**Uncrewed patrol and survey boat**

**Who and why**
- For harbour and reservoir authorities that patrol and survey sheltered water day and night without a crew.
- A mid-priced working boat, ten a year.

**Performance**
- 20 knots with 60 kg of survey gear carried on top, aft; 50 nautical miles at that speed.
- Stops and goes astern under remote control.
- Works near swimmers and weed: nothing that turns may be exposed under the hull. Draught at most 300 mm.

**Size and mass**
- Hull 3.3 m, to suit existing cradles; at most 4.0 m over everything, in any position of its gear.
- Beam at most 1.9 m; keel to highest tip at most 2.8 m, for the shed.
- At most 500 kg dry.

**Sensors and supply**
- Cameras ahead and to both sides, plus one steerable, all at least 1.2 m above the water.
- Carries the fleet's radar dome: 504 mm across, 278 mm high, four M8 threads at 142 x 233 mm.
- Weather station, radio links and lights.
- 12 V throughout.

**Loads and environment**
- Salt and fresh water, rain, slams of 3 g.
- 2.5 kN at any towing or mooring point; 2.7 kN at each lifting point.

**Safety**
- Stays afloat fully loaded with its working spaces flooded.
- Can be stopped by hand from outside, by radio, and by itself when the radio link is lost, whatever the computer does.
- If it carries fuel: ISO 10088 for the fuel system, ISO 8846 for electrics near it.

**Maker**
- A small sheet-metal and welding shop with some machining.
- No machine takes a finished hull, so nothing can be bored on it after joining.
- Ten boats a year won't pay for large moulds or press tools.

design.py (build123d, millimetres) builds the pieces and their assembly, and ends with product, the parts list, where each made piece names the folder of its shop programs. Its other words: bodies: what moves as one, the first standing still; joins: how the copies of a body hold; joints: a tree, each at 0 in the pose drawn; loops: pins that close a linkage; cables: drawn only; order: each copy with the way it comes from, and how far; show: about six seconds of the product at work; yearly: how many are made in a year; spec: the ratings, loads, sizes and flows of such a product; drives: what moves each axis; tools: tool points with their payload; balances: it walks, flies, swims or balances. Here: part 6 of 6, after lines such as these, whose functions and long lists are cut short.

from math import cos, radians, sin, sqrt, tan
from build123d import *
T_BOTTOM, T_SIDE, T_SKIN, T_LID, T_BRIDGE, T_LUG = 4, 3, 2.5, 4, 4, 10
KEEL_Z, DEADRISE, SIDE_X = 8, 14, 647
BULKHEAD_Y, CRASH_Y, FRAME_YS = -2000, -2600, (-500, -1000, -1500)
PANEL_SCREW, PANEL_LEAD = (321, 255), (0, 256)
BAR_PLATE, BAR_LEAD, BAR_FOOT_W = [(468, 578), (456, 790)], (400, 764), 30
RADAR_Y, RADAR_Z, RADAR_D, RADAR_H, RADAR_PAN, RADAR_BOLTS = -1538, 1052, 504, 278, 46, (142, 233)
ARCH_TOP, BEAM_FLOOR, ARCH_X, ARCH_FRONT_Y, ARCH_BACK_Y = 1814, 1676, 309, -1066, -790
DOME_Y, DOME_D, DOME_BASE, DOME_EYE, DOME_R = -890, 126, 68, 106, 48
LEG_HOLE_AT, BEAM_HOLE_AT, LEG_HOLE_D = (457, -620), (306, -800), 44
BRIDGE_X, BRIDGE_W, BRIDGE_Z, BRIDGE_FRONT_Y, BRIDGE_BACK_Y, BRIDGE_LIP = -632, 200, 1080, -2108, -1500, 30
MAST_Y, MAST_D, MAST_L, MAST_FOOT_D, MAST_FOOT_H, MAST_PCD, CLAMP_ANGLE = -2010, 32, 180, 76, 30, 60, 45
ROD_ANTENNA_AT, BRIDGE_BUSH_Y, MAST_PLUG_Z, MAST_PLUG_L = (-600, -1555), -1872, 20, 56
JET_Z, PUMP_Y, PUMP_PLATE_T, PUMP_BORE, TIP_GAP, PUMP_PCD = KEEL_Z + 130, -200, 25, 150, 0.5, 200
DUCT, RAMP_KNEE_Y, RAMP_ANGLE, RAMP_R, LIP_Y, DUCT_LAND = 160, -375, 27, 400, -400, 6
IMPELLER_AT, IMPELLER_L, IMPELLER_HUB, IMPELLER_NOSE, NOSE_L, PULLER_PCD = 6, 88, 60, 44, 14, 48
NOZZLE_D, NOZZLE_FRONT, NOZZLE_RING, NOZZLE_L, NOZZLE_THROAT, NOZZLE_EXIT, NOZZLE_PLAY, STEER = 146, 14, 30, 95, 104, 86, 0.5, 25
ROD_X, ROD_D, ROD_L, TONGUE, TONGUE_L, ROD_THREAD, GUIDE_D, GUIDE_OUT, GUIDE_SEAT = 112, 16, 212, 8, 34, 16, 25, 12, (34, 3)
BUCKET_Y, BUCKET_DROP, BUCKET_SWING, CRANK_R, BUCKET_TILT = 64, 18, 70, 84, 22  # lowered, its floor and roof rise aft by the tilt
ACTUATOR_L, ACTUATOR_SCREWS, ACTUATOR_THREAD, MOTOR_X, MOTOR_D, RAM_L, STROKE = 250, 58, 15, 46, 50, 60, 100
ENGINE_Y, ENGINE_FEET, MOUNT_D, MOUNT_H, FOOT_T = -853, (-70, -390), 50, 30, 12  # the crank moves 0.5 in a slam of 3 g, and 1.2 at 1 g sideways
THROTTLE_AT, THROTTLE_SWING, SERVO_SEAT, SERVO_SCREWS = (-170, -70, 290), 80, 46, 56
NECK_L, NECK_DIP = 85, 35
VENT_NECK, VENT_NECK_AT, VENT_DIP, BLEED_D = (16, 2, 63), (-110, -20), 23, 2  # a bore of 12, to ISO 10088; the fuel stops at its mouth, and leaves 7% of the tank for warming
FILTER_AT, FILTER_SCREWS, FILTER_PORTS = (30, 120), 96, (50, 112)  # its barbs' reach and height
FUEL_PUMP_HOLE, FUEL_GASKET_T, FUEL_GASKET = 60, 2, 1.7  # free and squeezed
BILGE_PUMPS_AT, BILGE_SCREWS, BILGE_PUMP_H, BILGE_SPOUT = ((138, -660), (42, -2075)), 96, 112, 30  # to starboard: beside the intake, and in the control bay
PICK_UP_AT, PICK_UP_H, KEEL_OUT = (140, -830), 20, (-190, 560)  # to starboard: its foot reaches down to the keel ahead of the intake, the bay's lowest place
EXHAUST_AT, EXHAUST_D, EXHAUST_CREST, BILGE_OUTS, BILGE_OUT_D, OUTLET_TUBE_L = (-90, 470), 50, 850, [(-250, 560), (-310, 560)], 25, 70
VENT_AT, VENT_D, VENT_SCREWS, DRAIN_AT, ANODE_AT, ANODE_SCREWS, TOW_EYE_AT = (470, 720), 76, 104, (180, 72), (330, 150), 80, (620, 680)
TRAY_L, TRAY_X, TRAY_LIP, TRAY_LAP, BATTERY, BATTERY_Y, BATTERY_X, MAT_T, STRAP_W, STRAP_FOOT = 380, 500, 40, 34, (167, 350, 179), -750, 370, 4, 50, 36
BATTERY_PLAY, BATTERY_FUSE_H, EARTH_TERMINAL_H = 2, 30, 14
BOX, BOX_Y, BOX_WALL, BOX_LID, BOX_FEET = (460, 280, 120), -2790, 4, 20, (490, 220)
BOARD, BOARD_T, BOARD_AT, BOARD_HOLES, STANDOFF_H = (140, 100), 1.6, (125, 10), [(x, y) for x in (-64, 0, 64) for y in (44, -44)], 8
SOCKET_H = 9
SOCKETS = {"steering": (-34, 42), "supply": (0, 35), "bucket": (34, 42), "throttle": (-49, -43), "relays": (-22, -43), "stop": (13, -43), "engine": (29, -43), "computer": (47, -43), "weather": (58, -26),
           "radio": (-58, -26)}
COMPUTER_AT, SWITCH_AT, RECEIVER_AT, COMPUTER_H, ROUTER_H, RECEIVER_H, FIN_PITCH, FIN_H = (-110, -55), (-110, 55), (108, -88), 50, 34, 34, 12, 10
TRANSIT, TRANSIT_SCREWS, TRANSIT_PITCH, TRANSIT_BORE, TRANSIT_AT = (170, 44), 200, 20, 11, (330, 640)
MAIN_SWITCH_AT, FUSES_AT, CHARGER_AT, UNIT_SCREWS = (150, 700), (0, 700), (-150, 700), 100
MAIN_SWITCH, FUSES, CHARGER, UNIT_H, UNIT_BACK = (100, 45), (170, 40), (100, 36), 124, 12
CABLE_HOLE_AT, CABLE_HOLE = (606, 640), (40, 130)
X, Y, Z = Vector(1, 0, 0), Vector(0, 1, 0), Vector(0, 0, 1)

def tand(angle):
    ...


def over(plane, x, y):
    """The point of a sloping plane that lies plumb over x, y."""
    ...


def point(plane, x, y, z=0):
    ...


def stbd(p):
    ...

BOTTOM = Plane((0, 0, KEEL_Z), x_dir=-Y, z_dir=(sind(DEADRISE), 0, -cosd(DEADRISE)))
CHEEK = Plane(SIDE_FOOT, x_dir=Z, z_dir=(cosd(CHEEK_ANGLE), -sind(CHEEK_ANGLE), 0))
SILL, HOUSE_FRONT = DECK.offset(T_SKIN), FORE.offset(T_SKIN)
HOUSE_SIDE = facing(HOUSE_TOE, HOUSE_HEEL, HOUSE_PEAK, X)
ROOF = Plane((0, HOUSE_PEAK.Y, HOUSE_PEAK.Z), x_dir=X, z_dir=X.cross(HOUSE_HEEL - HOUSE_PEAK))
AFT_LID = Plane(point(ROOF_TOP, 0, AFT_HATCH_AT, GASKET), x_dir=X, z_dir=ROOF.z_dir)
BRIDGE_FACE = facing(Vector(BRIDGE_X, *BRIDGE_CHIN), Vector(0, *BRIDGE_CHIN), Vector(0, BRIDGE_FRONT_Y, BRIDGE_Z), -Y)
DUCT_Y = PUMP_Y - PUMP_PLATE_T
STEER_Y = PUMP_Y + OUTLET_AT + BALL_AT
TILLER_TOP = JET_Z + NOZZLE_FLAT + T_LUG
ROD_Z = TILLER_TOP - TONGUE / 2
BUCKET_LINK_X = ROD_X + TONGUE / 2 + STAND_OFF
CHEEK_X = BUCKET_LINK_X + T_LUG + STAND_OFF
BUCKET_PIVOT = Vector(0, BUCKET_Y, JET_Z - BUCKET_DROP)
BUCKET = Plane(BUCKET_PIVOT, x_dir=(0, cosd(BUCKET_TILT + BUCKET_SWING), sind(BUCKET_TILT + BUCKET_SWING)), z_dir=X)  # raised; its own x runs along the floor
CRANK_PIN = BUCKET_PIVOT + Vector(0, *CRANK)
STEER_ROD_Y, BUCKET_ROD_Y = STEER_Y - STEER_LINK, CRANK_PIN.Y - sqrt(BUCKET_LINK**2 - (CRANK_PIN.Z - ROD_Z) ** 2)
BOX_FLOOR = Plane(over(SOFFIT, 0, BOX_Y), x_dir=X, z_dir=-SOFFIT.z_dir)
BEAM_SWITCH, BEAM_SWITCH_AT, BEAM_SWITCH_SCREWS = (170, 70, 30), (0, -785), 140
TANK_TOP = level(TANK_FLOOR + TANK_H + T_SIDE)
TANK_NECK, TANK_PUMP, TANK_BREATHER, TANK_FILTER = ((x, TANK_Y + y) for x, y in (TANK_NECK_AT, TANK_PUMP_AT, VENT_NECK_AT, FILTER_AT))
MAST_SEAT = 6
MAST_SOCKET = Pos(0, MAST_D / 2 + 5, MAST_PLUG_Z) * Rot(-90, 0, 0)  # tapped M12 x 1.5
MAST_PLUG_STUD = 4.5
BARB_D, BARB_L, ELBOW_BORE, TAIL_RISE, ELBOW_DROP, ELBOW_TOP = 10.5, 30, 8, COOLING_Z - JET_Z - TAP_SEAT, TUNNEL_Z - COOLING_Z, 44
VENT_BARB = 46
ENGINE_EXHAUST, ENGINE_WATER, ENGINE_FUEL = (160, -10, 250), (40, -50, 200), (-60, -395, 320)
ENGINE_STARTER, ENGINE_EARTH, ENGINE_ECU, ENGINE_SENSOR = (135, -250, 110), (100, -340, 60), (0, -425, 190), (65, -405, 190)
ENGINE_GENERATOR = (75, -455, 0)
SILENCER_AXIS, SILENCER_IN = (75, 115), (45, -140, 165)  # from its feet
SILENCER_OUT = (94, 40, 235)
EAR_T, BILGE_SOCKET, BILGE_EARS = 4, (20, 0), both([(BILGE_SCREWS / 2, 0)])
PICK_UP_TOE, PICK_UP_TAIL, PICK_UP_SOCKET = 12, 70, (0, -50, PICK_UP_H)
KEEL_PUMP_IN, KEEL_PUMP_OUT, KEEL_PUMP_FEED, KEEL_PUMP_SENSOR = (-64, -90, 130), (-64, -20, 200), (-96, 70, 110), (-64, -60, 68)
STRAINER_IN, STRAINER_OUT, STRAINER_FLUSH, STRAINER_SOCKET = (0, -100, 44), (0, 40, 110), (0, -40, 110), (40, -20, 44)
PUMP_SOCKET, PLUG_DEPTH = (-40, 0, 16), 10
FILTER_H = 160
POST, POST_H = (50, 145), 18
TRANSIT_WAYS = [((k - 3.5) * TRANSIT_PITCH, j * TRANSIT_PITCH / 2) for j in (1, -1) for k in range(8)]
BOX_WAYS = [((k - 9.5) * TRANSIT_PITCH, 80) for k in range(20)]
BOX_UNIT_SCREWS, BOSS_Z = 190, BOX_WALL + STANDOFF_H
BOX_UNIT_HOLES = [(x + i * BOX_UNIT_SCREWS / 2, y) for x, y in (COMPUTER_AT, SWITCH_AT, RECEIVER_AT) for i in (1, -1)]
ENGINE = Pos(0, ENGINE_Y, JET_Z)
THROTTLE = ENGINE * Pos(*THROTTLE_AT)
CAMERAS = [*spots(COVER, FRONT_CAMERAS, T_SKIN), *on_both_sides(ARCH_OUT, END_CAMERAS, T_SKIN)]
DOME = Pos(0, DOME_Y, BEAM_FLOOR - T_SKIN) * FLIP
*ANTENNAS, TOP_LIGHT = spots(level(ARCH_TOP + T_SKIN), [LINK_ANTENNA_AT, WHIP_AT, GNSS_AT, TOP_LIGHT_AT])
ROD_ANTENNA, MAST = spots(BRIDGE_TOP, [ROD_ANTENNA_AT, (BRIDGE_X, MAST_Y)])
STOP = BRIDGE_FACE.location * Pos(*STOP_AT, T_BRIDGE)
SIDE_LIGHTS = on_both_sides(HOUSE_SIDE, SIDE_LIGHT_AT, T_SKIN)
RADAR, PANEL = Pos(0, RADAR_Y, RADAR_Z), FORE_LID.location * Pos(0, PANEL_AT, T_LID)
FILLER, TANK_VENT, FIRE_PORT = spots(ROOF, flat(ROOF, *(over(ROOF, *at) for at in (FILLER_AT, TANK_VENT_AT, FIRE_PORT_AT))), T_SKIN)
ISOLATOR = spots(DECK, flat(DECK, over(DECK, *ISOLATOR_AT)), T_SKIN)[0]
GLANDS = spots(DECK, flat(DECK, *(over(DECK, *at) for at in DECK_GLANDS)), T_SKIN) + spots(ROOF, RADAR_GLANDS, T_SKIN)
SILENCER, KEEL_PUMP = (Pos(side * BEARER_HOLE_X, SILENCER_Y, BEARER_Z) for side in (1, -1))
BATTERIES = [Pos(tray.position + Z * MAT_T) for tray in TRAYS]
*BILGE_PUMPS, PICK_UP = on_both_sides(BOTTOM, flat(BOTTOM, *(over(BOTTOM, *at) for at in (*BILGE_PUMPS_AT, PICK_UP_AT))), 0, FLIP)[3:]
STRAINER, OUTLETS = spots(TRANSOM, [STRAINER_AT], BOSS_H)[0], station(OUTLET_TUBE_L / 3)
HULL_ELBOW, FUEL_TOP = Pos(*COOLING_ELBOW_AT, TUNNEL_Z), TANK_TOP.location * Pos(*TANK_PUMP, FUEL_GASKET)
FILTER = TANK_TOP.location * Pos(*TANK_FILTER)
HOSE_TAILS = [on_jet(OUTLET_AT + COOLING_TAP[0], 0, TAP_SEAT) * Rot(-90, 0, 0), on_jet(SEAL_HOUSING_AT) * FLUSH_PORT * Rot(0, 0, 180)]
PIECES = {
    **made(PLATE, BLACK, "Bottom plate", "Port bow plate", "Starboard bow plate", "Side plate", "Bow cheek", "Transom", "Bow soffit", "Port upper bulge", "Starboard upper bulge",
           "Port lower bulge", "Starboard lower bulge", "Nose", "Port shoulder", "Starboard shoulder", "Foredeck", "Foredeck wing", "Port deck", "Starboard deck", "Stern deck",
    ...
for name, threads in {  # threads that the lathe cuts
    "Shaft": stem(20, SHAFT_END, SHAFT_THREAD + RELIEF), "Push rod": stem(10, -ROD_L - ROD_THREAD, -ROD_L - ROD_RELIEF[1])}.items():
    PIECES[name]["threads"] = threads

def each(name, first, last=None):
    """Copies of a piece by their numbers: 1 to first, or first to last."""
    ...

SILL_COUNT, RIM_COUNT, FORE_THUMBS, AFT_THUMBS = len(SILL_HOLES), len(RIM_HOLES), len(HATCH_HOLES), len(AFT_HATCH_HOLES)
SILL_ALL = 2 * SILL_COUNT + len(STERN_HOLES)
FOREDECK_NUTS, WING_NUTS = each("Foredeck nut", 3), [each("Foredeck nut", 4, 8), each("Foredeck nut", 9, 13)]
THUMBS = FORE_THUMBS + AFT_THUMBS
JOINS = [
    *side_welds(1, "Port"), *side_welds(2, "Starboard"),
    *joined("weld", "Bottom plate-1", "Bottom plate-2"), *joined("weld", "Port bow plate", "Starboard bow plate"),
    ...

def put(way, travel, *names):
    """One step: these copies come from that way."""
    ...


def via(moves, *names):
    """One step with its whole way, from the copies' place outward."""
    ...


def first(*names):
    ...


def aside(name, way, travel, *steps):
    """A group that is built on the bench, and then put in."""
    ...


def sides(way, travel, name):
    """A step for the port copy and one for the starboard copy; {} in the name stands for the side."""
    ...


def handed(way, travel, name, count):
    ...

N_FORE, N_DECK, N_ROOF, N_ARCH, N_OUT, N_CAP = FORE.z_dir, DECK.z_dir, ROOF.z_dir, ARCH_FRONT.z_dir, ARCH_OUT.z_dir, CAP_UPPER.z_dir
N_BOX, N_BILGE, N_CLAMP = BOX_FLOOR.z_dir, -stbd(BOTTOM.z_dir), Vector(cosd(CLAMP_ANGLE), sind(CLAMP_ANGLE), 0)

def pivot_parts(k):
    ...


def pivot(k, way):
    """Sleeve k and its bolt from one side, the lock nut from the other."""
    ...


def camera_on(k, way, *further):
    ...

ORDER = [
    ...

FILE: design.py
    *sides(X - Z, 100, "{} bow plate"), put(Z, 500, "Crash bulkhead"), put(N_BILGE, 30, *each("Boss", 21, 22)),
    *(step for k in (1, 2) for step in aside(f"tray {k}", Z, 800, first(f"Battery tray-{k}"), put(-Z, 10, *each("Strap nut", 2 * k - 1, 2 * k)), put(Z, 20, *each("Battery cleat", 2 * k - 1, 2 * k)))),
    *sides(X, 100, "Side plate"), *sides(CHEEK.z_dir, 100, "Bow cheek"), put(-Y, 30, *each("Tow pad", 2)),
    *aside("soffit", Z, 400, first("Bow soffit"), put(-N_BOX, 10, *each("Box nut", 4))), put(Y + Z, 60, *each("Lifting lug", 2)), put(-Y - Z, 60, *each("Bow eye", 2)),
    *sides(X, 200, "{} lower bulge"), *sides(X, 200, "{} upper bulge"), *sides(N_CAP, 60, "Seam tab"), *handed(-N_CAP, 10, "Seam nut", 3),
    *sides(Vector(1, -1, 0), 200, "{} shoulder"), *handed(N_CAP, 20, "Seam screw", 3), put(-Y, 100, "Nose"),
    *aside("foredeck", Z, 100, first("Foredeck"), put(-N_FORE, 10, *FOREDECK_NUTS)),
    *(step for k in (1, 2) for step in aside(f"wing {k}", N_FORE, 100, first(f"Foredeck wing-{k}"), put(-N_FORE, 10, *WING_NUTS[k - 1]))),
    *aside("port deck", Z, 100, first("Port deck"), put(-N_DECK, 10, *each("Sill nut", SILL_COUNT))),
    *aside("starboard deck", Z, 100, first("Starboard deck"), put(-N_DECK, 10, *each("Sill nut", SILL_COUNT + 1, 2 * SILL_COUNT))),
    *aside("stern deck", N_DECK, 100, first("Stern deck"), put(-N_DECK, 10, *each("Sill nut", 2 * SILL_COUNT + 1, SILL_ALL))),
    put(Y, 100, *each("Bucket lug", 2), "Exhaust outlet", *each("Bilge outlet", 2), "Bilge outlet-4"),
    *aside("bridge", Z, 100, first("Instrument bridge"), put(-Z, 10, *each("Mast nut", 3)), put(Y - Z, 40, "Fore gusset"), put(-Y - Z, 40, "Aft gusset")),
    put(N_FORE, 20, *each("Deck screw", 4)),
    {"put": ["Port foam-1", "Starboard foam-1"], "in_place": "poured"},
    *(via([(Z - Y - X * side) * 20, -Y * 110, Z * 120, -X * side * 170, Z * 700], f"Flotation block-{k}") for k, side in ((1, 1), (2, -1))),
    put(Z, 10, "Soffit plug"), put(Y, 10, *each("Edge trim", 6)),
    # fittings through the shell
    put(-Z, 40, "Grille", "Ride plate"), *handed(BOTTOM.z_dir, 25, "Bottom screw", 6),
    put(Y, 50, *each("Drain plug", 2), *each("Tow eye", 2), *each("Anode", 2), *each("Vent hood", 2), "Exhaust flap"), put(Y, 40, *each("Anode screw", 4)),
    *(via([-Y * 200, -X * side * 200, Z * 700], f"Tow nut-{k}", f"Blower-{k}") for k, side in ((1, 1), (2, -1))),
    put(Y, 20, *each("Vent screw", 8)), put(N_DECK, 30, *each("Gland", 3)), via([-N_DECK * 20, X * 200, Z * 200], *each("Gland nut", 3)),
    put(N_DECK, 60, "Isolator"), via([-N_DECK * 44, X * 200, Z * 200], "Isolator nut"),
    via([-Z * 50, Y * 300], "Hull elbow"), put(Z, 700, "Elbow nut"),
    # waterjet
    *(step for k in (1, 2) for step in aside(f"guide {k}", -Y, 45, first(f"Rod guide-{k}"), put(Y, 30, f"Guide seal-{k}"), put(-Y, 10, f"Rod seal-{k}"))),
    put(-Y, 20, "Actuator-1", "Actuator ram-1"), put(-Y, 20, "Bucket actuator", "Bucket ram"),
    *(via([-Y * 30, X * side * 40, Z * 800], *each("Actuator screw", 2 * k - 1, 2 * k)) for k, side in ((1, -1), (2, 1))),
    *aside("housing", Y, 260, first("Impeller housing"), put(Y, 110, "Wear ring"), put(Z, 20, "Ring set screw")),
    *aside("rotor", Y, 800, first("Shaft"), put(Z, 20, "Impeller key"), put(Y, 180, "Impeller"),
           *aside("stator", Y, 100, first("Stator"), *(put(-Y, 30, f"Hub seal-{k}") for k in (1, 2)), *aside("sleeve", -Y, 30, first("Seal sleeve"), put(-Y, 12, "Sleeve seal")),
                  *(put(Y, 80, f"Thrust bearing inner ring-{k}", f"Thrust bearing outer ring-{k}") for k in (1, 2))),
           put(Y, 50, "Shaft washer"), put(Y, 50, "Shaft nut"), *aside("cone", Y, 50, first("Tail cone"), put(-Y, 40, "Cone seal")), put(Y, 90, *each("Cone screw", 3)),
           put(Y, 20, "Pump anode"), put(Y, 50, "Pump anode screw")),
    put(-Y, 125, "Seal shim"), put(-Y, 120, "Seal seat"), put(-Y, 80, "Carrier seal"), *aside("carrier", -Y, 110, first("Bearing carrier"), put(Y, 15, "Hull seal")),
    put(-Y, 68, "Bearing inner ring", "Bearing outer ring"), *(via([-Y * 70, Z * 900], *each(name, 4)) for name in ("Carrier washer", "Carrier screw")), put(Z, 20, "Hose tail-2"),
    *aside("outlet", Y, 120, first("Outlet"), put(Z, 20, "Hose tail-1")), put(Y, 10, *each("Pump washer", 4)), put(Y, 240, *each("Pump bolt", 4)),
    *aside("steering rod", Y, 260, first("Steering link"), put(-Z, 14, "Pivot bush-3", "Pivot bush-4"), put(-Z, 20, "Push rod-1"), *pivot(4, Z)),
    *aside("nozzle", Y, 70, first("Nozzle"), put(Z, 20, "Tiller"), put(-Z, 14, "Pivot bush-1"), put(Z, 14, "Pivot bush-2"),
           via([-Z * 2, -X * 60], "Button anode-1"), via([-Z * 24, -X * 60], "Button anode screw-1")),
    put(Z, 26, "Pivot sleeve-1"), put(Z, 44, "Nozzle bolt-1"), put(-Z, 16, "Pivot sleeve-2"), put(-Z, 34, "Nozzle bolt-2"), *pivot(3, Z),
    *aside("bucket rod", Y, 300, first("Bucket link"), put(-X, 14, "Pivot bush-5"), put(X, 14, "Pivot bush-6"), put(-X, 20, "Push rod-2"), *pivot(5, X)),
    put(-X, 14, "Pivot bush-7"), put(X, 14, "Pivot bush-8"),
    *aside("bucket", Y, 250, first("Bucket plate-1"), *sides(BUCKET.y_dir, 20, "Bucket scoop"), put(BUCKET.y_dir, 20, "Bucket plate-2"), *sides(X, 20, "Bucket cheek")), *pivot(7, X), *pivot(8, -X), *pivot(6, -X),
    *(put(way, 20, f"{name}-{k}") for k, way in ((2, X), (3, -X)) for name in ("Button anode", "Button anode screw")),
    # engine bay
    *(via([N_BILGE * 30, Z * 900], *names) for names in (["Keel pick-up"], each("Ear screw", 7, 8))),
    put(Z, 20, "Coupling key-1"), put(-Y, 40, "Coupling hub-1"), put(Z, 20, "Coupling set screw-1"), put(-Y, 32, "Coupling ring"),
    put(Z, 30, *each("Engine mount", 4)), put(Z, 10, *each("Engine shim", 4)),
    *(via([-Z * 20, -X * side * 50, Z * 800], *each(name, 2 * k - 1, 2 * k)) for name in ("Mount washer", "Mount nut") for k, side in ((1, 1), (2, -1))),
    {"group": "engine", "steps": [first("Engine", "Crankshaft", "Throttle valve"), put(Z, 20, "Throttle servo", "Servo output"), put(Z, 60, *each("Servo screw", 2)),
                                  put(Z, 12, "Coupling key-2"), put(Y, 40, "Coupling hub-2"), put(Z, 20, "Coupling set screw-2")]},
    via([-Y * 32, Z * 900], "@engine"), *(via([Z * 30, X * side * 60, Z * 800], *each("Engine bolt", 2 * k - 1, 2 * k)) for k, side in ((1, 1), (2, -1))),
    put(-Y, 20, *each("Cable transit", 2), "Main switch", "Fuse block", "Charge controller"), via([-Y * 90, Z * 400], *each("Bulkhead screw", 10)),
    *aside("tank", Z, 800, first("Tank base"), put(Z, 30, "Tank baffle"),
           *aside("tank hood", Z, 290, first("Tank hood"), put(Z, 40, "Filler neck", "Vent neck"), put(-Z, 10, *each("Fuel pump nut", 4), *each("Filter nut", 2))), *sides(X, 20, "Tank end"),
           put(Z, 10, "Fuel gasket"), put(Z, 290, "Fuel pump", "Fuel filter"), put(Z, 20, *each("Fuel pump screw", 4), *each("Filter screw", 2))),
    put(Z, 20, *each("Tank screw", 4)), via([Z * 20, X * 30, Z * 800], "Silencer"), put(Z, 20, *each("Silencer screw", 2)),
    via([Z * 20, -X * 30, Z * 800], "Keel pump"), put(Z, 20, *each("Keel pump screw", 2)),
    *(via([-Y * 100, Z * 400], *names) for names in (["Strainer"], each("Ear screw", 2))),
    *(via([N_BILGE * 200, -Y * 30, Z * 700], *names) for names in (each("Bilge pump", 2), each("Ear screw", 3, 6))),
    put(Z, 800, *each("Battery mat", 2)), put(Z, 800, *each("Battery", 2)),
    *(step for k, side in ((1, 1), (2, -1)) for step in ({"group": f"strap {k}", "steps": [first(f"Battery strap-{k}"), put(-Z, 10, f"Battery pad-{k}")]}, via([Z * 240, -X * side * 40, Z * 600], f"@strap {k}"))),
    put(Z, 20, *each("Strap screw", 4), *each("Battery fuse", 2), *each("Earth terminal", 2)),
    # control bay
    *aside("control box", Z, 320, first("Control box"), put(N_BOX, 130, "Computer", "Router", "Stop receiver", "Interface board"), put(N_BOX, 20, *each("Unit screw", len(BOX_UNIT_HOLES)), *each("Board screw", len(BOARD_HOLES))),
           put(N_BOX, 20, "Control box lid"), put(N_BOX, 40, *each("Lid screw", 4))),
    put(N_BOX, 20, *each("Box screw", 4)), put(Z, 20, "Web gasket"),
    # deckhouse, built and wired on the bench
    {"group": "deckhouse", "steps": [
           first("Stern sill"), *sides(X, 30, "Side sill"), put(Z, 60, "House web", "Stern beam"), *sides(X, 30, "House side"), put(Z, 30, "House roof"), put(-Z, 10, "Radar beam", "Hatch beam"),
        put(-Z, 110, *each("Hatch carling", 2)), put(N_FORE, 30, "House front"), put(-N_FORE, 15, "Hatch frame"),
           put(N_FORE, 10, "Bar plate"), *sides(Z, 30, "Leg plate"), *sides(X, 80, "{} arch leg"), put(Z, 30, "Beam floor"), put(Y + Z, 30, "Beam top"), put(N_ARCH, 30, "Beam front"),
           put(-N_ARCH, 10, *each("Cover nut", 10)), put(-N_FORE, 15, *each("Hatch nut", FORE_THUMBS)), put(-N_ROOF, 10, *each("Hatch nut", FORE_THUMBS + 1, THUMBS)),
           put(N_FORE, 10, "Grommet"), put(N_FORE, 30, "Light bar", "Light bar reflector", "Light bar lens"), put(-N_FORE, 20, *each("Light bar screw", 2)),
           *sides(HOUSE_SIDE.z_dir, 30, "Side light"), *sides(-HOUSE_SIDE.z_dir, 20, "Side light nut"),
           put(-N_ROOF, 10, *each("Leg grommet", 2)), via([Z * 8, -X * 60, Z * 40, -Y * 400], "Leg grommet-3"), via([Z * 8, X * 60, Z * 40, -Y * 400], "Leg grommet-4"),
           *(step for k in (3, 4) for step in camera_on(k, N_OUT, -X * 60, -Y * 400)), *(step for k in (5, 6) for step in camera_on(k, stbd(N_OUT), X * 60, -Y * 400)),
           put(-Z, 30, "Dome base", "Dome turret", "Dome eye"), via([Z * 64, -Y * 400], "Beam nut-7"),
           put(Z, 30, "Link antenna", "Whip antenna", "Satellite antenna", "Top light"), via([-Z * 62, -X * 10, -Y * 400], *each("Beam nut", 8, 11)),
           via([Z * 45, -Y * 400], "Camera switch"), put(-Z, 20, *each("Camera switch screw", 2)),
           *aside("cover", N_ARCH, 40, first("Beam cover"), *camera_on(1, N_ARCH), *camera_on(2, N_ARCH)), put(N_ARCH, 20, *each("Cover screw", 10)),
           put(N_ROOF, 70, *each("Gland", 4, 5), "Deck filler", "Tank vent", "Fire port"), put(-N_ROOF, 70, *each("Gland nut", 4, 5), "Deck filler nut", "Tank vent nut", "Fire port nut"),
           *aside("radar", Z, 60, first("Radar pedestal"), put(N_ROOF, 10, *each("Pedestal nut", 4)), put(Z, 20, "Radar base", "Radome", "Radar scanner"), put(-Z, 20, *each("Radar bolt", 4))),
           put(-N_ROOF, 20, *each("Pedestal screw", 4))]},
    via([Z * 20, (X + Z) * 60, X * 40, Z * 400], "@deckhouse"), put(N_FORE, 20, "Rim strip"), put(N_FORE, 20, *each("Rim screw", RIM_COUNT)),
    put(N_DECK, 20, *each("Sill screw", SILL_COUNT), *each("Sill screw", 2 * SILL_COUNT + 1, SILL_ALL)), put(stbd(N_DECK), 20, *each("Sill screw", SILL_COUNT + 1, SILL_COUNT + 2), *each("Sill screw", SILL_COUNT + 5, 2 * SILL_COUNT)),
    via([stbd(N_DECK) * 100, -Y * 80, -X * 300], *each("Sill screw", SILL_COUNT + 3, SILL_COUNT + 4)),
    # instrument bridge
    put(BRIDGE_FACE.z_dir, 60, "Stop button"), put(-BRIDGE_FACE.z_dir, 44, "Stop button nut"), put(Z, 30, "Antenna base", "Rod antenna"), via([-Z * 60, -Y * 150, -X * 300], "Antenna base nut"),
    put(Z, 10, "Cable bush"), *aside("mast", Z, 30, first("Mast foot"), put(Z, 40, "Mast")), put(Z, 20, *each("Mast screw", 3)), put(Y, 10, "Mast plug"), put(-N_CLAMP, 12, "Mast lock screw"),
    put(Z, 50, "Weather head"), put(N_CLAMP, 14, "Weather set screw-1"), put(-N_CLAMP, 14, "Weather set screw-2"), *sides(X, 10, "Bridge screw"),
    # hatches
    put(N_FORE, 20, "Fore gasket", *each("Hatch stop", FORE_THUMBS)), put(N_ROOF, 20, "Aft gasket", *each("Hatch stop", FORE_THUMBS + 1, THUMBS)),
    *aside("fore hatch", N_FORE, 30, first("Fore hatch"), put(-N_FORE, 10, *each("Panel nut", 4), "Panel bush"), put(N_FORE, 20, "Solar panel", *each("Solar cell", 12)), put(N_FORE, 20, *each("Panel screw", 4)),
           put(N_FORE, 20, *each("Handle", 2)), put(-N_FORE, 20, *each("Handle screw", 4))),
    *aside("aft hatch", N_ROOF, 30, first("Aft hatch"), put(N_ROOF, 20, *each("Handle", 3, 4)), put(-N_ROOF, 20, *each("Handle screw", 5, 8))),
    put(N_FORE, 25, *each("Thumb screw", FORE_THUMBS)), put(N_ROOF, 25, *each("Thumb screw", FORE_THUMBS + 1, THUMBS)),
]


# ---------------------------------------------------------------- cables and hoses
def lead(d, colour, *corners, bend=4):
    """A cable or hose that runs straight from corner to corner, and bends at a radius of so many diameters."""
    corners = [Vector(corner) for corner in corners]
    runs = [(b - a).normalized() for a, b in zip(corners, corners[1:])]
    through = [(corners[0], runs[0])]
    for corner, before, after in zip(corners[1:], runs, runs[1:]):
        ease = bend * d * tand(max(before.get_angle(after), 20) / 2)
        through += [(corner - before * ease, before), (corner + after * ease, after)]
    return {"d": d, "finish": f"{colour} rubber", "through": [["hull", [round(v, 1) for v in at], [round(v, 4) for v in way]] for at, way in [*through, (corners[-1], runs[-1])]]}


def along(place, *stations, x=0, y=0):
    """Points on a line along the z of a place."""
    return [(place * Pos(x, y, z)).position for z in stations]


def plug(at, way, reach=60):
    """The last two corners of a cable that ends at a terminal facing that way."""
    return [Vector(at) + way * reach, Vector(at)]


def transit_way(side, k):
    x, z = TRANSIT_WAYS[k]
    return [Vector(side * (TRANSIT_AT[0] + x), BULKHEAD_Y + y, TRANSIT_AT[1] + z) for y in (-90 - 5 * k, 70)]


def lane(side, k, until):
    """Through way k of the transit, outboard, and aft through the frames' cable ways."""
    x, z = side * (CABLE_HOLE_AT[0] + (8 if k < 8 else -8)), CABLE_HOLE_AT[1] + (3.5 - k % 8) * 12
    return [*transit_way(side, k), Vector(x, FRAME_YS[2] - 100, z), Vector(x, until, z)]


def fuse(column, row, reach=None):
    """A terminal in the fuse block's face, and the corner in front of it."""
    return plug(((column - 3) * 22, BULKHEAD_Y - T_SIDE - FUSES[1], FUSES_AT[1] + row * 24), -Y, reach or 60 + 12 * column)[::-1]


def on_wall(unit_at, x, way, reach=60):
    """A terminal in the top or the underside of a unit on the bulkhead."""
    return plug((unit_at[0] + x, BULKHEAD_Y - 22, unit_at[1] + way.Z * UNIT_H / 2), way, reach)


def from_box(k, x, y, z):
    """From a socket in the control box, up and out through gland k."""
    gland_x, high = BOX_WAYS[k]
    return [point(BOX_FLOOR, *p) for p in ((x, y, z), (x, y, high), (gland_x, BOX[1] / 2 - 32, high), (gland_x, BOX[1] / 2 + 70, high))]


def socket(name):
    return BOARD_AT[0] + SOCKETS[name][0], BOARD_AT[1] + SOCKETS[name][1], BOSS_Z + BOARD_T + SOCKET_H


def router(k):
    return SWITCH_AT[0] + (k - 3.5) * TRANSIT_PITCH, SWITCH_AT[1], BOSS_Z + ROUTER_H


def computer(k):
    return COMPUTER_AT[0] + (k - 4) * 2 * FIN_PITCH, COMPUTER_AT[1] + 30, BOSS_Z + COMPUTER_H - FIN_H


def receiver(k):
    return RECEIVER_AT[0] + k * 2 * TRANSIT_PITCH, RECEIVER_AT[1], BOSS_Z + RECEIVER_H


def in_box(a, b, high=104):
    return [point(BOX_FLOOR, *p) for p in (a, (*a[:2], high), (*b[:2], high), b)]


def post(battery, end, reach=60):
    return plug((BATTERIES[battery] * Pos(POST[0], end * POST[1], BATTERY[2] + POST_H + (BATTERY_FUSE_H if end > 0 else EARTH_TERMINAL_H))).position, Z, reach)[::-1]


def on_engine(at, way, reach=90):
    return plug((ENGINE * Pos(*at)).position, way, reach)


def up_the_leg(side, k):
    """From under the deck through the roof, up a leg of the arch, and into the beam."""
    foot, head = over(ROOF, side * LEG_HOLE_AT[0], LEG_HOLE_AT[1]), Vector(side * BEAM_HOLE_AT[0], BEAM_HOLE_AT[1], BEAM_FLOOR)
    rise = (head - foot).normalized()
    return [p + Y * 8 * k for p in (foot - rise * 150, head + rise * 30)]


def to_the_deck(way, k, reach=70):
    """Through a way of the starboard transit, and up through gland k."""
    return [*transit_way(-1, way), *along(GLANDS[k], -100, reach)]


def to_the_radar(way, k):
    *up, top = to_the_deck(way, k, 30)
    return [*up, top, Vector(top.X, top.Y, RADAR_Z)]


def patch(k, high=15):
    """A socket in the camera switch's face."""
    return plug(((k - 4) * 18, BEAM_SWITCH_AT[1] - BEAM_SWITCH[1] / 2, BEAM_FLOOR + high), -Y, 30)


def to_the_actuator(side, way):
    """Down between the battery and the aft frame."""
    x, y = side * (ROD_X + MOTOR_X), DUCT_Y - ACTUATOR_L
    return [*lane(side, way, y - 60), Vector(side * 540, y - 60, ROD_Z), *plug((x, y, ROD_Z), -Y)]


def earth(battery, side):
    """From a battery's minus post, over the middle frame, to a stud on the crankcase."""
    corner, stud_at = on_engine((side * ENGINE_EARTH[0], *ENGINE_EARTH[1:]), X * side, 200)
    start, rise = post(battery, MINUS)
    return [start, rise, Vector(corner.X, corner.Y, rise.Z), corner, stud_at]


def bilge_lead(k, reach):
    return along(BILGE_PUMPS[k], BILGE_PUMP_H + reach, BILGE_PUMP_H, x=BILGE_SOCKET[0], y=BILGE_SOCKET[1])


def spout(k):
    return along(BILGE_PUMPS[k], BILGE_PUMP_H + BILGE_SPOUT, BILGE_PUMP_H + BILGE_SPOUT + 110)


def on_unit(place, at, way, reach):
    return plug((place * Pos(*at)).position, way, reach)


START, SERVICE, PLUS, MINUS, PORT, STBD = 0, 1, 1, -1, 1, -1
EXHAUST_FROM, SILENCER_INLET, SILENCER_OUTLET = (ENGINE * Pos(*ENGINE_EXHAUST)).position, (SILENCER * Pos(*SILENCER_IN)).position, (SILENCER * Pos(*SILENCER_OUT)).position
BARB, OUTLETS_Y = (0, BARB_L, TAIL_RISE), -2 * OUTLET_TUBE_L / 3
AFT_OUT, FORE_OUT, PUMP_OUT = (Vector(x, OUTLETS_Y, z) for x, z in (*BILGE_OUTS, KEEL_OUT))
SERVICE_FUSE, PLUG_END = (BATTERIES[SERVICE] * Pos(POST[0] - 13, POST[1], BATTERY[2] + POST_H + BATTERY_FUSE_H / 2)).position, along(MAST * MAST_SOCKET, MAST_PLUG_L)[0]
CABLES = [
    # batteries, 25 mm2, and the permanent feed, 4 mm2
    lead(10, "red", *post(START, PLUS), *lane(PORT, 15, -760)[::-1], *on_wall(MAIN_SWITCH_AT, 33, -Z)),
    lead(10, "red", *post(SERVICE, PLUS), *lane(STBD, 11, -760)[::-1], *on_wall(MAIN_SWITCH_AT, -11, -Z, 90)),
    lead(10, "black", *post(SERVICE, MINUS, 110), *lane(STBD, 12, -850)[::-1], *on_wall(FUSES_AT, -34, -Z)),
    lead(10, "black", *earth(START, PORT)), lead(10, "black", *earth(SERVICE, STBD)),
    lead(10, "red", *on_wall(MAIN_SWITCH_AT, -5, Z)[::-1], *on_wall(FUSES_AT, 60, Z)),
    lead(10, "red", *on_wall(MAIN_SWITCH_AT, 25, Z)[::-1], (250, BULKHEAD_Y - 150, 800), *lane(PORT, 14, -1420), (300, -1292, JET_Z + ENGINE_STARTER[2]), *on_engine(ENGINE_STARTER, -Y, 130)),
    lead(6, "red", *plug(SERVICE_FUSE, -X, 120)[::-1], *lane(STBD, 1, -680)[::-1], *on_wall(FUSES_AT, -66, -Z, 40)),
    # charging, 10 mm2: the generator to the starter's stud, and the start circuit to the charging relay
    lead(8, "red", *on_engine(ENGINE_GENERATOR, X, 48)[::-1], *on_engine(Vector(ENGINE_STARTER) + (-12, 0, 8), -Y, 205)),
    lead(8, "red", *on_wall(MAIN_SWITCH_AT, -35, -Z, 40)[::-1], *on_wall(FUSES_AT, 50, -Z, 40)),
    # the outside isolator: one pole works the main switch, the other lies in the run relay's coil
    lead(5, "black", *along(ISOLATOR, -42, -100, x=4), (-300, -2230, 810), (150, -2120, 850), *on_wall(MAIN_SWITCH_AT, 42, Z, 100)),
    lead(5, "black", *along(ISOLATOR, -42, -110, x=-4), (-300, -2215, 800), *on_wall(FUSES_AT, -44, Z, 60)),
    # solar panel and lights
    lead(6, "black", *along(PANEL, 0, -70, y=PANEL_LEAD[1]), *on_wall(CHARGER_AT, -20, Z, 90)), lead(6, "black", *on_wall(CHARGER_AT, 20, Z, 40)[::-1], *on_wall(FUSES_AT, -66, Z, 40)),
    lead(6, "black", *along(HOUSE_FRONT.location * Pos(*BAR_LEAD), 16, -60), *on_wall(FUSES_AT, 0, Z, 130)),
    *(lead(5, "black", *along(light, 0, -70), *on_wall(FUSES_AT, side * 22, Z, 100)) for light, side in zip(SIDE_LIGHTS, (PORT, STBD))),
    lead(5, "black", *fuse(6, 0), *lane(PORT, 4, -900), *(p + X * 12 for p in up_the_leg(PORT, 0)), (296, -826, ARCH_TOP - 28), *along(TOP_LIGHT, -30, 0)),
    # fuse block to the engine bay
    lead(8, "black", *fuse(6, -2), *lane(PORT, 13, -1400), *on_engine(Vector(ENGINE_ECU) + X * 40, -Y, 70)),
    lead(6, "black", *fuse(5, -2), *transit_way(PORT, 8), *on_unit(FUEL_TOP, PUMP_SOCKET, Z, 180)), lead(5, "black", *fuse(5, -1), *transit_way(PORT, 9), *on_unit(FILTER, (0, 0, FILTER_H), Z, 50)),
    lead(6, "black", *fuse(0, -2), *lane(STBD, 8, -540), (-400, -540, 480), *on_unit(KEEL_PUMP, KEEL_PUMP_FEED, -X, 60)),
    lead(4, "grey", *on_unit(PICK_UP, PICK_UP_SOCKET, N_BILGE, 50)[::-1], (-150, -770, 160), *on_unit(KEEL_PUMP, KEEL_PUMP_SENSOR, -Y, 30)),
    lead(6, "black", *fuse(0, -1), *lane(STBD, 15, -715), (-220, -715, 470), *bilge_lead(0, 90)), lead(6, "black", *fuse(1, -2), *bilge_lead(1, 90)),
    *(lead(6, "black", *fuse(3 + 3 * side, 2), *lane(side, 0, -300), *plug((side * (VENT_AT[0] + VENT_D / 2 + 5), -70, VENT_AT[1]), X * side, 110)) for side in (PORT, STBD)),
    lead(6, "black", *fuse(0, 1), *to_the_radar(9, 3)), lead(6, "black", *fuse(6, 1), *lane(PORT, 1, -900), *up_the_leg(PORT, 1), (180, -850, BEAM_FLOOR + 30), *patch(8)),
    # fuse block to the control box
    lead(10, "black", *from_box(15, *socket("supply")), *fuse(4, -1, 150)[::-1]), lead(6, "grey", *from_box(13, *socket("relays")), *fuse(3, -1, 150)[::-1]),
    lead(6, "black", *from_box(9, *router(7)), *fuse(2, -1, 150)[::-1]), lead(6, "black", *from_box(10, *computer(7)), *fuse(2, 0, 150)[::-1]),
    lead(5, "grey", *in_box(socket("computer"), computer(6))), lead(5, "blue", *in_box(computer(1), router(0))), lead(6, "red", *in_box(socket("radio"), receiver(-1))),
    # drives and engine data
    lead(8, "black", *from_box(12, *socket("steering")), *to_the_actuator(STBD, 14)),
    lead(8, "black", *from_box(17, *socket("bucket")), *to_the_actuator(PORT, 12)),
    lead(5, "black", *from_box(11, *socket("throttle")), *lane(STBD, 13, ENGINE_Y + THROTTLE_AT[1]), *along(THROTTLE * Pos(0, 0, SERVO_SEAT + 36) * Rot(0, -90, 0), 100, 22)),
    lead(5, "grey", *from_box(18, *socket("engine")), *lane(PORT, 11, -1380), *on_engine(Vector(ENGINE_ECU) + X * 10, -Y, 90)),
    lead(5, "grey", *on_unit(STRAINER, STRAINER_SOCKET, X, 225)[::-1], (365, ENGINE_Y + ENGINE_SENSOR[1], 640), *on_engine(ENGINE_SENSOR, X)),
    # instrument bridge
    lead(6, "black", *from_box(14, *socket("stop")), *to_the_deck(7, 0), *along(STOP, -90, -42)),
    lead(6, "black", *from_box(16, *socket("weather")), *to_the_deck(6, 1), *along(Pos(BRIDGE_X, BRIDGE_BUSH_Y, BRIDGE_Z), -70, 46), PLUG_END + (0, 34, 22), *plug(PLUG_END, Y, 12), bend=3),
    lead(4, "black", *along(MAST * MAST_SOCKET, -MAST_PLUG_STUD), *along(MAST, MAST_PLUG_Z, MAST_SEAT + MAST_L), bend=3),
    lead(6, "black", *from_box(3, *router(1)), *to_the_deck(5, 2), *along(ROD_ANTENNA, -70, 12)),
    # radar, arch and cameras
    lead(6, "blue", *from_box(6, *router(4)), *to_the_radar(10, 4)),
    lead(5, "blue", *from_box(8, *router(6)), *lane(PORT, 2, -900), *up_the_leg(PORT, -1), (180, -870, BEAM_FLOOR + 40), *patch(8, 24)),
    *(lead(5, "black", *from_box(gland, *source), *lane(STBD, 2 + k, -900), *up_the_leg(STBD, k - 1), (-240, -800 + 8 * k, BEAM_FLOOR + 70), *along(place, -55, 0))
      for k, (gland, source, place) in enumerate(zip((4, 19, 7), (router(2), receiver(1), computer(5)), ANTENNAS))),
    *(lead(4, "blue", *along(place, 0, -50), *patch(k)) for place, k in zip([*CAMERAS, DOME], (5, 2, 6, 7, 1, 0, 4))),
    # fuel, cooling water, exhaust and bilge
    lead(46, "black", *along(FILLER, -60, -170), *along(TANK_TOP.location * Pos(*TANK_NECK), 160, NECK_L - NECK_DIP)),
    lead(22, "black", *along(TANK_VENT, -VENT_BARB, -110), *along(TANK_TOP.location * Pos(*TANK_BREATHER), 110, VENT_NECK[2] - VENT_DIP)),
    lead(10, "black", *along(FUEL_TOP, 40, FILTER_PORTS[1] - FUEL_GASKET), (FILTER * Pos(-FILTER_PORTS[0], 0, FILTER_PORTS[1])).position),
    lead(10, "black", *on_unit(FILTER, (0, *FILTER_PORTS), Y, 50)[::-1], *on_engine(ENGINE_FUEL, -Y)),

    lead(14, "blue", (HOSE_TAILS[0] * Pos(*BARB)).position, *along(HULL_ELBOW, -ELBOW_DROP, y=BARB_L)), lead(14, "blue", *along(HULL_ELBOW, ELBOW_TOP, ELBOW_TOP + 70), *on_unit(STRAINER, STRAINER_IN, -Z, 80)),
    lead(14, "blue", *on_unit(STRAINER, STRAINER_OUT, -Y, 370)[::-1], *on_engine(ENGINE_WATER, Y)),
    lead(14, "blue", *on_unit(STRAINER, STRAINER_FLUSH, -Y, 300)[::-1], *on_unit(HOSE_TAILS[1], BARB, Y, 70)),
    lead(58, "black", *plug(EXHAUST_FROM, Y, 73)[::-1], *plug(SILENCER_INLET, -Y, 73), bend=3.2),
    # the gooseneck rises to the roof, and falls from there to the flap
    lead(58, "black", SILENCER_OUTLET, *((x, SILENCER_OUTLET.Y, z) for x, z in ((SILENCER_OUTLET.X, EXHAUST_CREST), (EXHAUST_AT[0], EXHAUST_CREST), EXHAUST_AT)), (EXHAUST_AT[0], OUTLETS_Y, EXHAUST_AT[1]), bend=3.2),
    lead(30, "white", *along(PICK_UP, PICK_UP_TAIL, PICK_UP_TAIL + 110), *on_unit(KEEL_PUMP, KEEL_PUMP_IN, -Y, 110), bend=3.5),
    lead(30, "white", *on_unit(KEEL_PUMP, KEEL_PUMP_OUT, Z, 100)[::-1], *plug(PUMP_OUT, -Y, 250), bend=3.5),
    lead(30, "white", *spout(0), *plug(AFT_OUT, -Y, 500), bend=3.5),
    lead(30, "white", *spout(1), *plug((FORE_OUT.X, BULKHEAD_Y - OUTLET_TUBE_L / 2, FORE_OUT.Z), -Y, 155), bend=3.5), lead(30, "white", (FORE_OUT.X, BULKHEAD_Y + OUTLET_TUBE_L / 2, FORE_OUT.Z), FORE_OUT),
    # the port blower feeds the bay, and its duct drops any spray into the bilge; the starboard one draws vapour from the bilge and sweeps the batteries' gas out with it
    *(lead(80, "grey", *((side * VENT_AT[0], y, z) for y, z in ((-130, VENT_AT[1]), (-385, VENT_AT[1]), (-385, 200))), bend=3.1) for side in (PORT, STBD)),
]

product = {
    "name": "Uncrewed patrol boat, 3.3 m, with waterjet",
    "yearly": 10,
    "pieces": PIECES,
    "bodies": {
        "hull": ["Bottom plate-1"],
        "shaft": ["Shaft-1", "Impeller-1", "Impeller key-1", "Seal sleeve-1", "Sleeve seal-1", "Shaft washer-1", "Shaft nut-1", "Seal seat-1", "Seal shim-1", "Bearing inner ring-1", *each("Thrust bearing inner ring", 2),
                  *each("Coupling hub", 2), "Coupling ring-1", *each("Coupling key", 2), *each("Coupling set screw", 2), "Crankshaft-1"],
        "nozzle": ["Nozzle-1", "Tiller-1", *each("Pivot bush", 2), *pivot_parts(3), "Button anode-1", "Button anode screw-1"],
        "steering ram": ["Actuator ram-1", "Push rod-1", *pivot_parts(4)],
        "steering link": ["Steering link-1", *each("Pivot bush", 3, 4)],
        "bucket": [*each("Bucket scoop", 2), *each("Bucket plate", 2), *each("Bucket cheek", 2), *pivot_parts(6), *pivot_parts(7), *pivot_parts(8),
                   *each("Button anode", 2, 3), *each("Button anode screw", 2, 3)],
        "bucket ram": ["Bucket ram-1", "Push rod-2", *pivot_parts(5)],
        "bucket link": ["Bucket link-1", *each("Pivot bush", 5, 6)],
        "throttle": ["Throttle valve-1", "Servo output-1"],
        "turret": ["Dome turret-1"],
        "eye": ["Dome eye-1"],
        "scanner": ["Radar scanner-1"]},
    "joins": JOINS,
    "joints": [
        {"name": "impeller", "type": "hinge", "on": "hull", "moves": "shaft", "at": [0, PUMP_Y + IMPELLER_AT + IMPELLER_L / 2, JET_Z], "axis": [0, 1, 0]},
        {"name": "steering", "type": "hinge", "on": "hull", "moves": "nozzle", "at": [0, STEER_Y, JET_Z], "axis": [0, 0, 1], "range": [-STEER, STEER]},
        {"name": "steering ram", "type": "slide", "on": "hull", "moves": "steering ram", "at": [-ROD_X, STEER_ROD_Y, ROD_Z], "axis": [0, 1, 0]},
        {"name": "steering link", "type": "hinge", "on": "steering ram", "moves": "steering link", "at": [-ROD_X, STEER_ROD_Y, TILLER_TOP], "axis": [0, 0, 1]},
        {"name": "bucket", "type": "hinge", "on": "hull", "moves": "bucket", "at": list(BUCKET_PIVOT), "axis": [-1, 0, 0], "range": [0, BUCKET_SWING]},
        {"name": "bucket ram", "type": "slide", "on": "hull", "moves": "bucket ram", "at": [ROD_X, BUCKET_ROD_Y, ROD_Z], "axis": [0, 1, 0]},
        {"name": "bucket link", "type": "hinge", "on": "bucket ram", "moves": "bucket link", "at": [BUCKET_LINK_X, BUCKET_ROD_Y, ROD_Z], "axis": [1, 0, 0]},
        {"name": "throttle", "type": "hinge", "on": "hull", "moves": "throttle", "at": list(THROTTLE.position), "axis": [0, 0, 1], "range": [0, THROTTLE_SWING]},
        {"name": "pan", "type": "hinge", "on": "hull", "moves": "turret", "at": list(DOME.position), "axis": [0, 0, 1], "range": [-180, 180]},
        {"name": "tilt", "type": "hinge", "on": "turret", "moves": "eye", "at": list(DOME.position - Z * (DOME_EYE + 8)), "axis": [1, 0, 0], "range": [0, 90]},
        {"name": "radar", "type": "hinge", "on": "hull", "moves": "scanner", "at": [0, RADAR_Y, RADAR_Z], "axis": [0, 0, -1]}],
    "loops": [
        {"between": ["steering link", "nozzle"], "at": [-ROD_X, STEER_Y, TILLER_TOP], "axis": [0, 0, 1]},
        {"between": ["bucket link", "bucket"], "at": [CHEEK_X, CRANK_PIN.Y, CRANK_PIN.Z], "axis": [1, 0, 0]}],
    "drives": [
        {"joint": "impeller", "by": ["Engine-1", "Crankshaft-1"], "rated": 44, "peak": 52, "speed": 39000},
        {"joint": "steering", "by": ["Actuator-1", "Actuator ram-1"], "rated": 100, "peak": 112, "speed": 23, "brake": True},
        {"joint": "bucket", "by": ["Bucket actuator-1", "Bucket ram-1"], "rated": 85, "peak": 120, "speed": 21, "brake": True},
        {"joint": "throttle", "by": ["Throttle servo-1", "Servo output-1"], "rated": 2, "peak": 3, "speed": 160},
        {"joint": "pan", "by": ["Dome base-1", "Dome turret-1"], "rated": 0.15, "peak": 0.2, "speed": 60},
        {"joint": "tilt", "by": ["Dome turret-1", "Dome eye-1"], "rated": 0.15, "peak": 0.2, "speed": 60},
        {"joint": "radar", "by": ["Radar base-1", "Radar scanner-1"], "rated": 0.3, "peak": 0.5, "speed": 144}],
    "tools": [{"on": "Aft hatch-1", "at": list(point(AFT_LID, 0, 0, T_LID)), "payload_kg": 60}],  # survey gear, spread over the roof round this point
    "balances": True,  # it swims, kept upright by its hull alone: a degree by the stern, with a draught of 240 at the transom and a metacentric height of about 700; ashore it lies in a cradle
    # Supply, 12 V: the start battery feeds the starter (120 A), the service battery the fuse block (26 A under way, 60 A at most), each through a terminal fuse (150 A) and its circuit of the main switch.
    #   The generator (45 A) feeds the starter's stud, and so the start battery; a lead from that circuit of the main switch feeds the service side over the charging relay (fuse 60 A).
    #   A permanent feed (fuse 30 A) passes the main switch by. The isolator on deck throws the main switch, and its second pole first drops the run relay, so that the generator never runs without a battery.
    # Fuse block, permanent: keel pump (6 A, fuse 10), two bilge pumps (3 A, fuse 5 each), isolator and main switch (fuse 5), and the charge controller (4 A, fuse 7.5), which steps the panel's 6.6 V up to 14.4 V.
    # Fuse block, switched: interface board (23 A with both actuators at full thrust, fuse 30), computer (2 A, fuse 5), router (1 A, fuse 3), radar (2 A, fuse 3), camera switch (3.5 A, fuse 5), side lights and top light (0.5 A, fuse 3), which so burn without the bar.
    # Fuse block, over relays that the board drives: run (ignition, fuel pump and fuel valve, 11 A, fuse 15), start (solenoid, fuse 20), light bar (10 A, fuse 15), blowers (6 A, fuse 10).
    #   The board runs the blowers for four minutes before it lets the engine start. All that is electric in the engine bay is ignition-protected to ISO 8846.
    # Interface board: for each actuator (10 A) a fuse of 15 A, a shunt, a full bridge and a potentiometer input; the rest (2.8 A) has a fuse of 5 A.
    #   At 12 A the controller cuts that bridge off, backs the ram away and tries again, so a jam blows no fuse and stops nothing else.
    #   A pulse output for the throttle servo (1.5 A), which like the weather head has a self-resetting fuse; CAN to engine, weather head and computer.
    # Bilge: the pick-up's sensor starts the keel pump with the water 15 under the flywheel housing; the pump beside the intake is the second stage. Their running signals go over the fuse block to the board, as the high-water alarm.
    # Stop loop: the button's contacts and the radio stop receiver's (fed from the board, on the 433 MHz whip) lie in series, and feed the run relay's coil, the throttle servo and both bridges.
    #   The receiver opens on command, and when its link is lost. The board's watchdog resets a controller that hangs, which drops the same relay.
    # Flow switch in the strainer: to the engine's controller, which stops an engine that runs dry.
    # Radar and camera switch: Ethernet to the router. Cameras, with the pan and tilt motors: power over Ethernet from the camera switch. Antennas: coaxial cable.
    "cables": CABLES,
    "order": ORDER,
    "show": [
        {"light": True, "seconds": 0.4},
        {"move": {"throttle": 60, "impeller": 720, "radar": 150, "pan": 50}, "seconds": 1.2, "steady": True},
        {"move": {"steering": STEER, "impeller": 1800, "radar": 300, "pan": 110, "tilt": 35}, "seconds": 1.2, "steady": True},
        {"move": {"steering": -STEER, "impeller": 3240, "radar": 500, "pan": 10, "tilt": 60}, "seconds": 1.6, "steady": True},
        {"move": {"steering": 0, "throttle": 25, "bucket": BUCKET_SWING, "impeller": 3960, "radar": 700, "pan": -80, "tilt": 15}, "seconds": 1.8, "steady": True},
        {"move": {"throttle": 0, "bucket": 0, "impeller": 4320, "radar": 900, "pan": 0, "tilt": 0}, "seconds": 1.6, "steady": True}],
    "spec": {
        "grams": 360000,
        "volts": 12,
        "loads": [{"joint": "impeller", "newton_metres": 52}, {"joint": "steering", "newton_metres": 43},
                  {"on": "Bucket scoop-1", "newtons": 4200, "way": [0, 1, 0]}, {"on": "Tow eye-1", "newtons": 2500, "way": [0, 1, 0]},
                  {"on": "Bow eye-1", "newtons": 2500, "way": [0, -1, 0]}, {"on": "Lifting lug-1", "newtons": 2700, "way": [0, 0, 1]},
                  {"on": "Tow eye-1", "newtons": 2700, "way": [0, 0, 1]}],
        "flows": [{"of": "water", "bar": 2, "in": [0, LIP_Y - 100, KEEL_Z + 30], "out": [0, STEER_Y + NOZZLE_L - 10, JET_Z], "bore": 20}]},
}
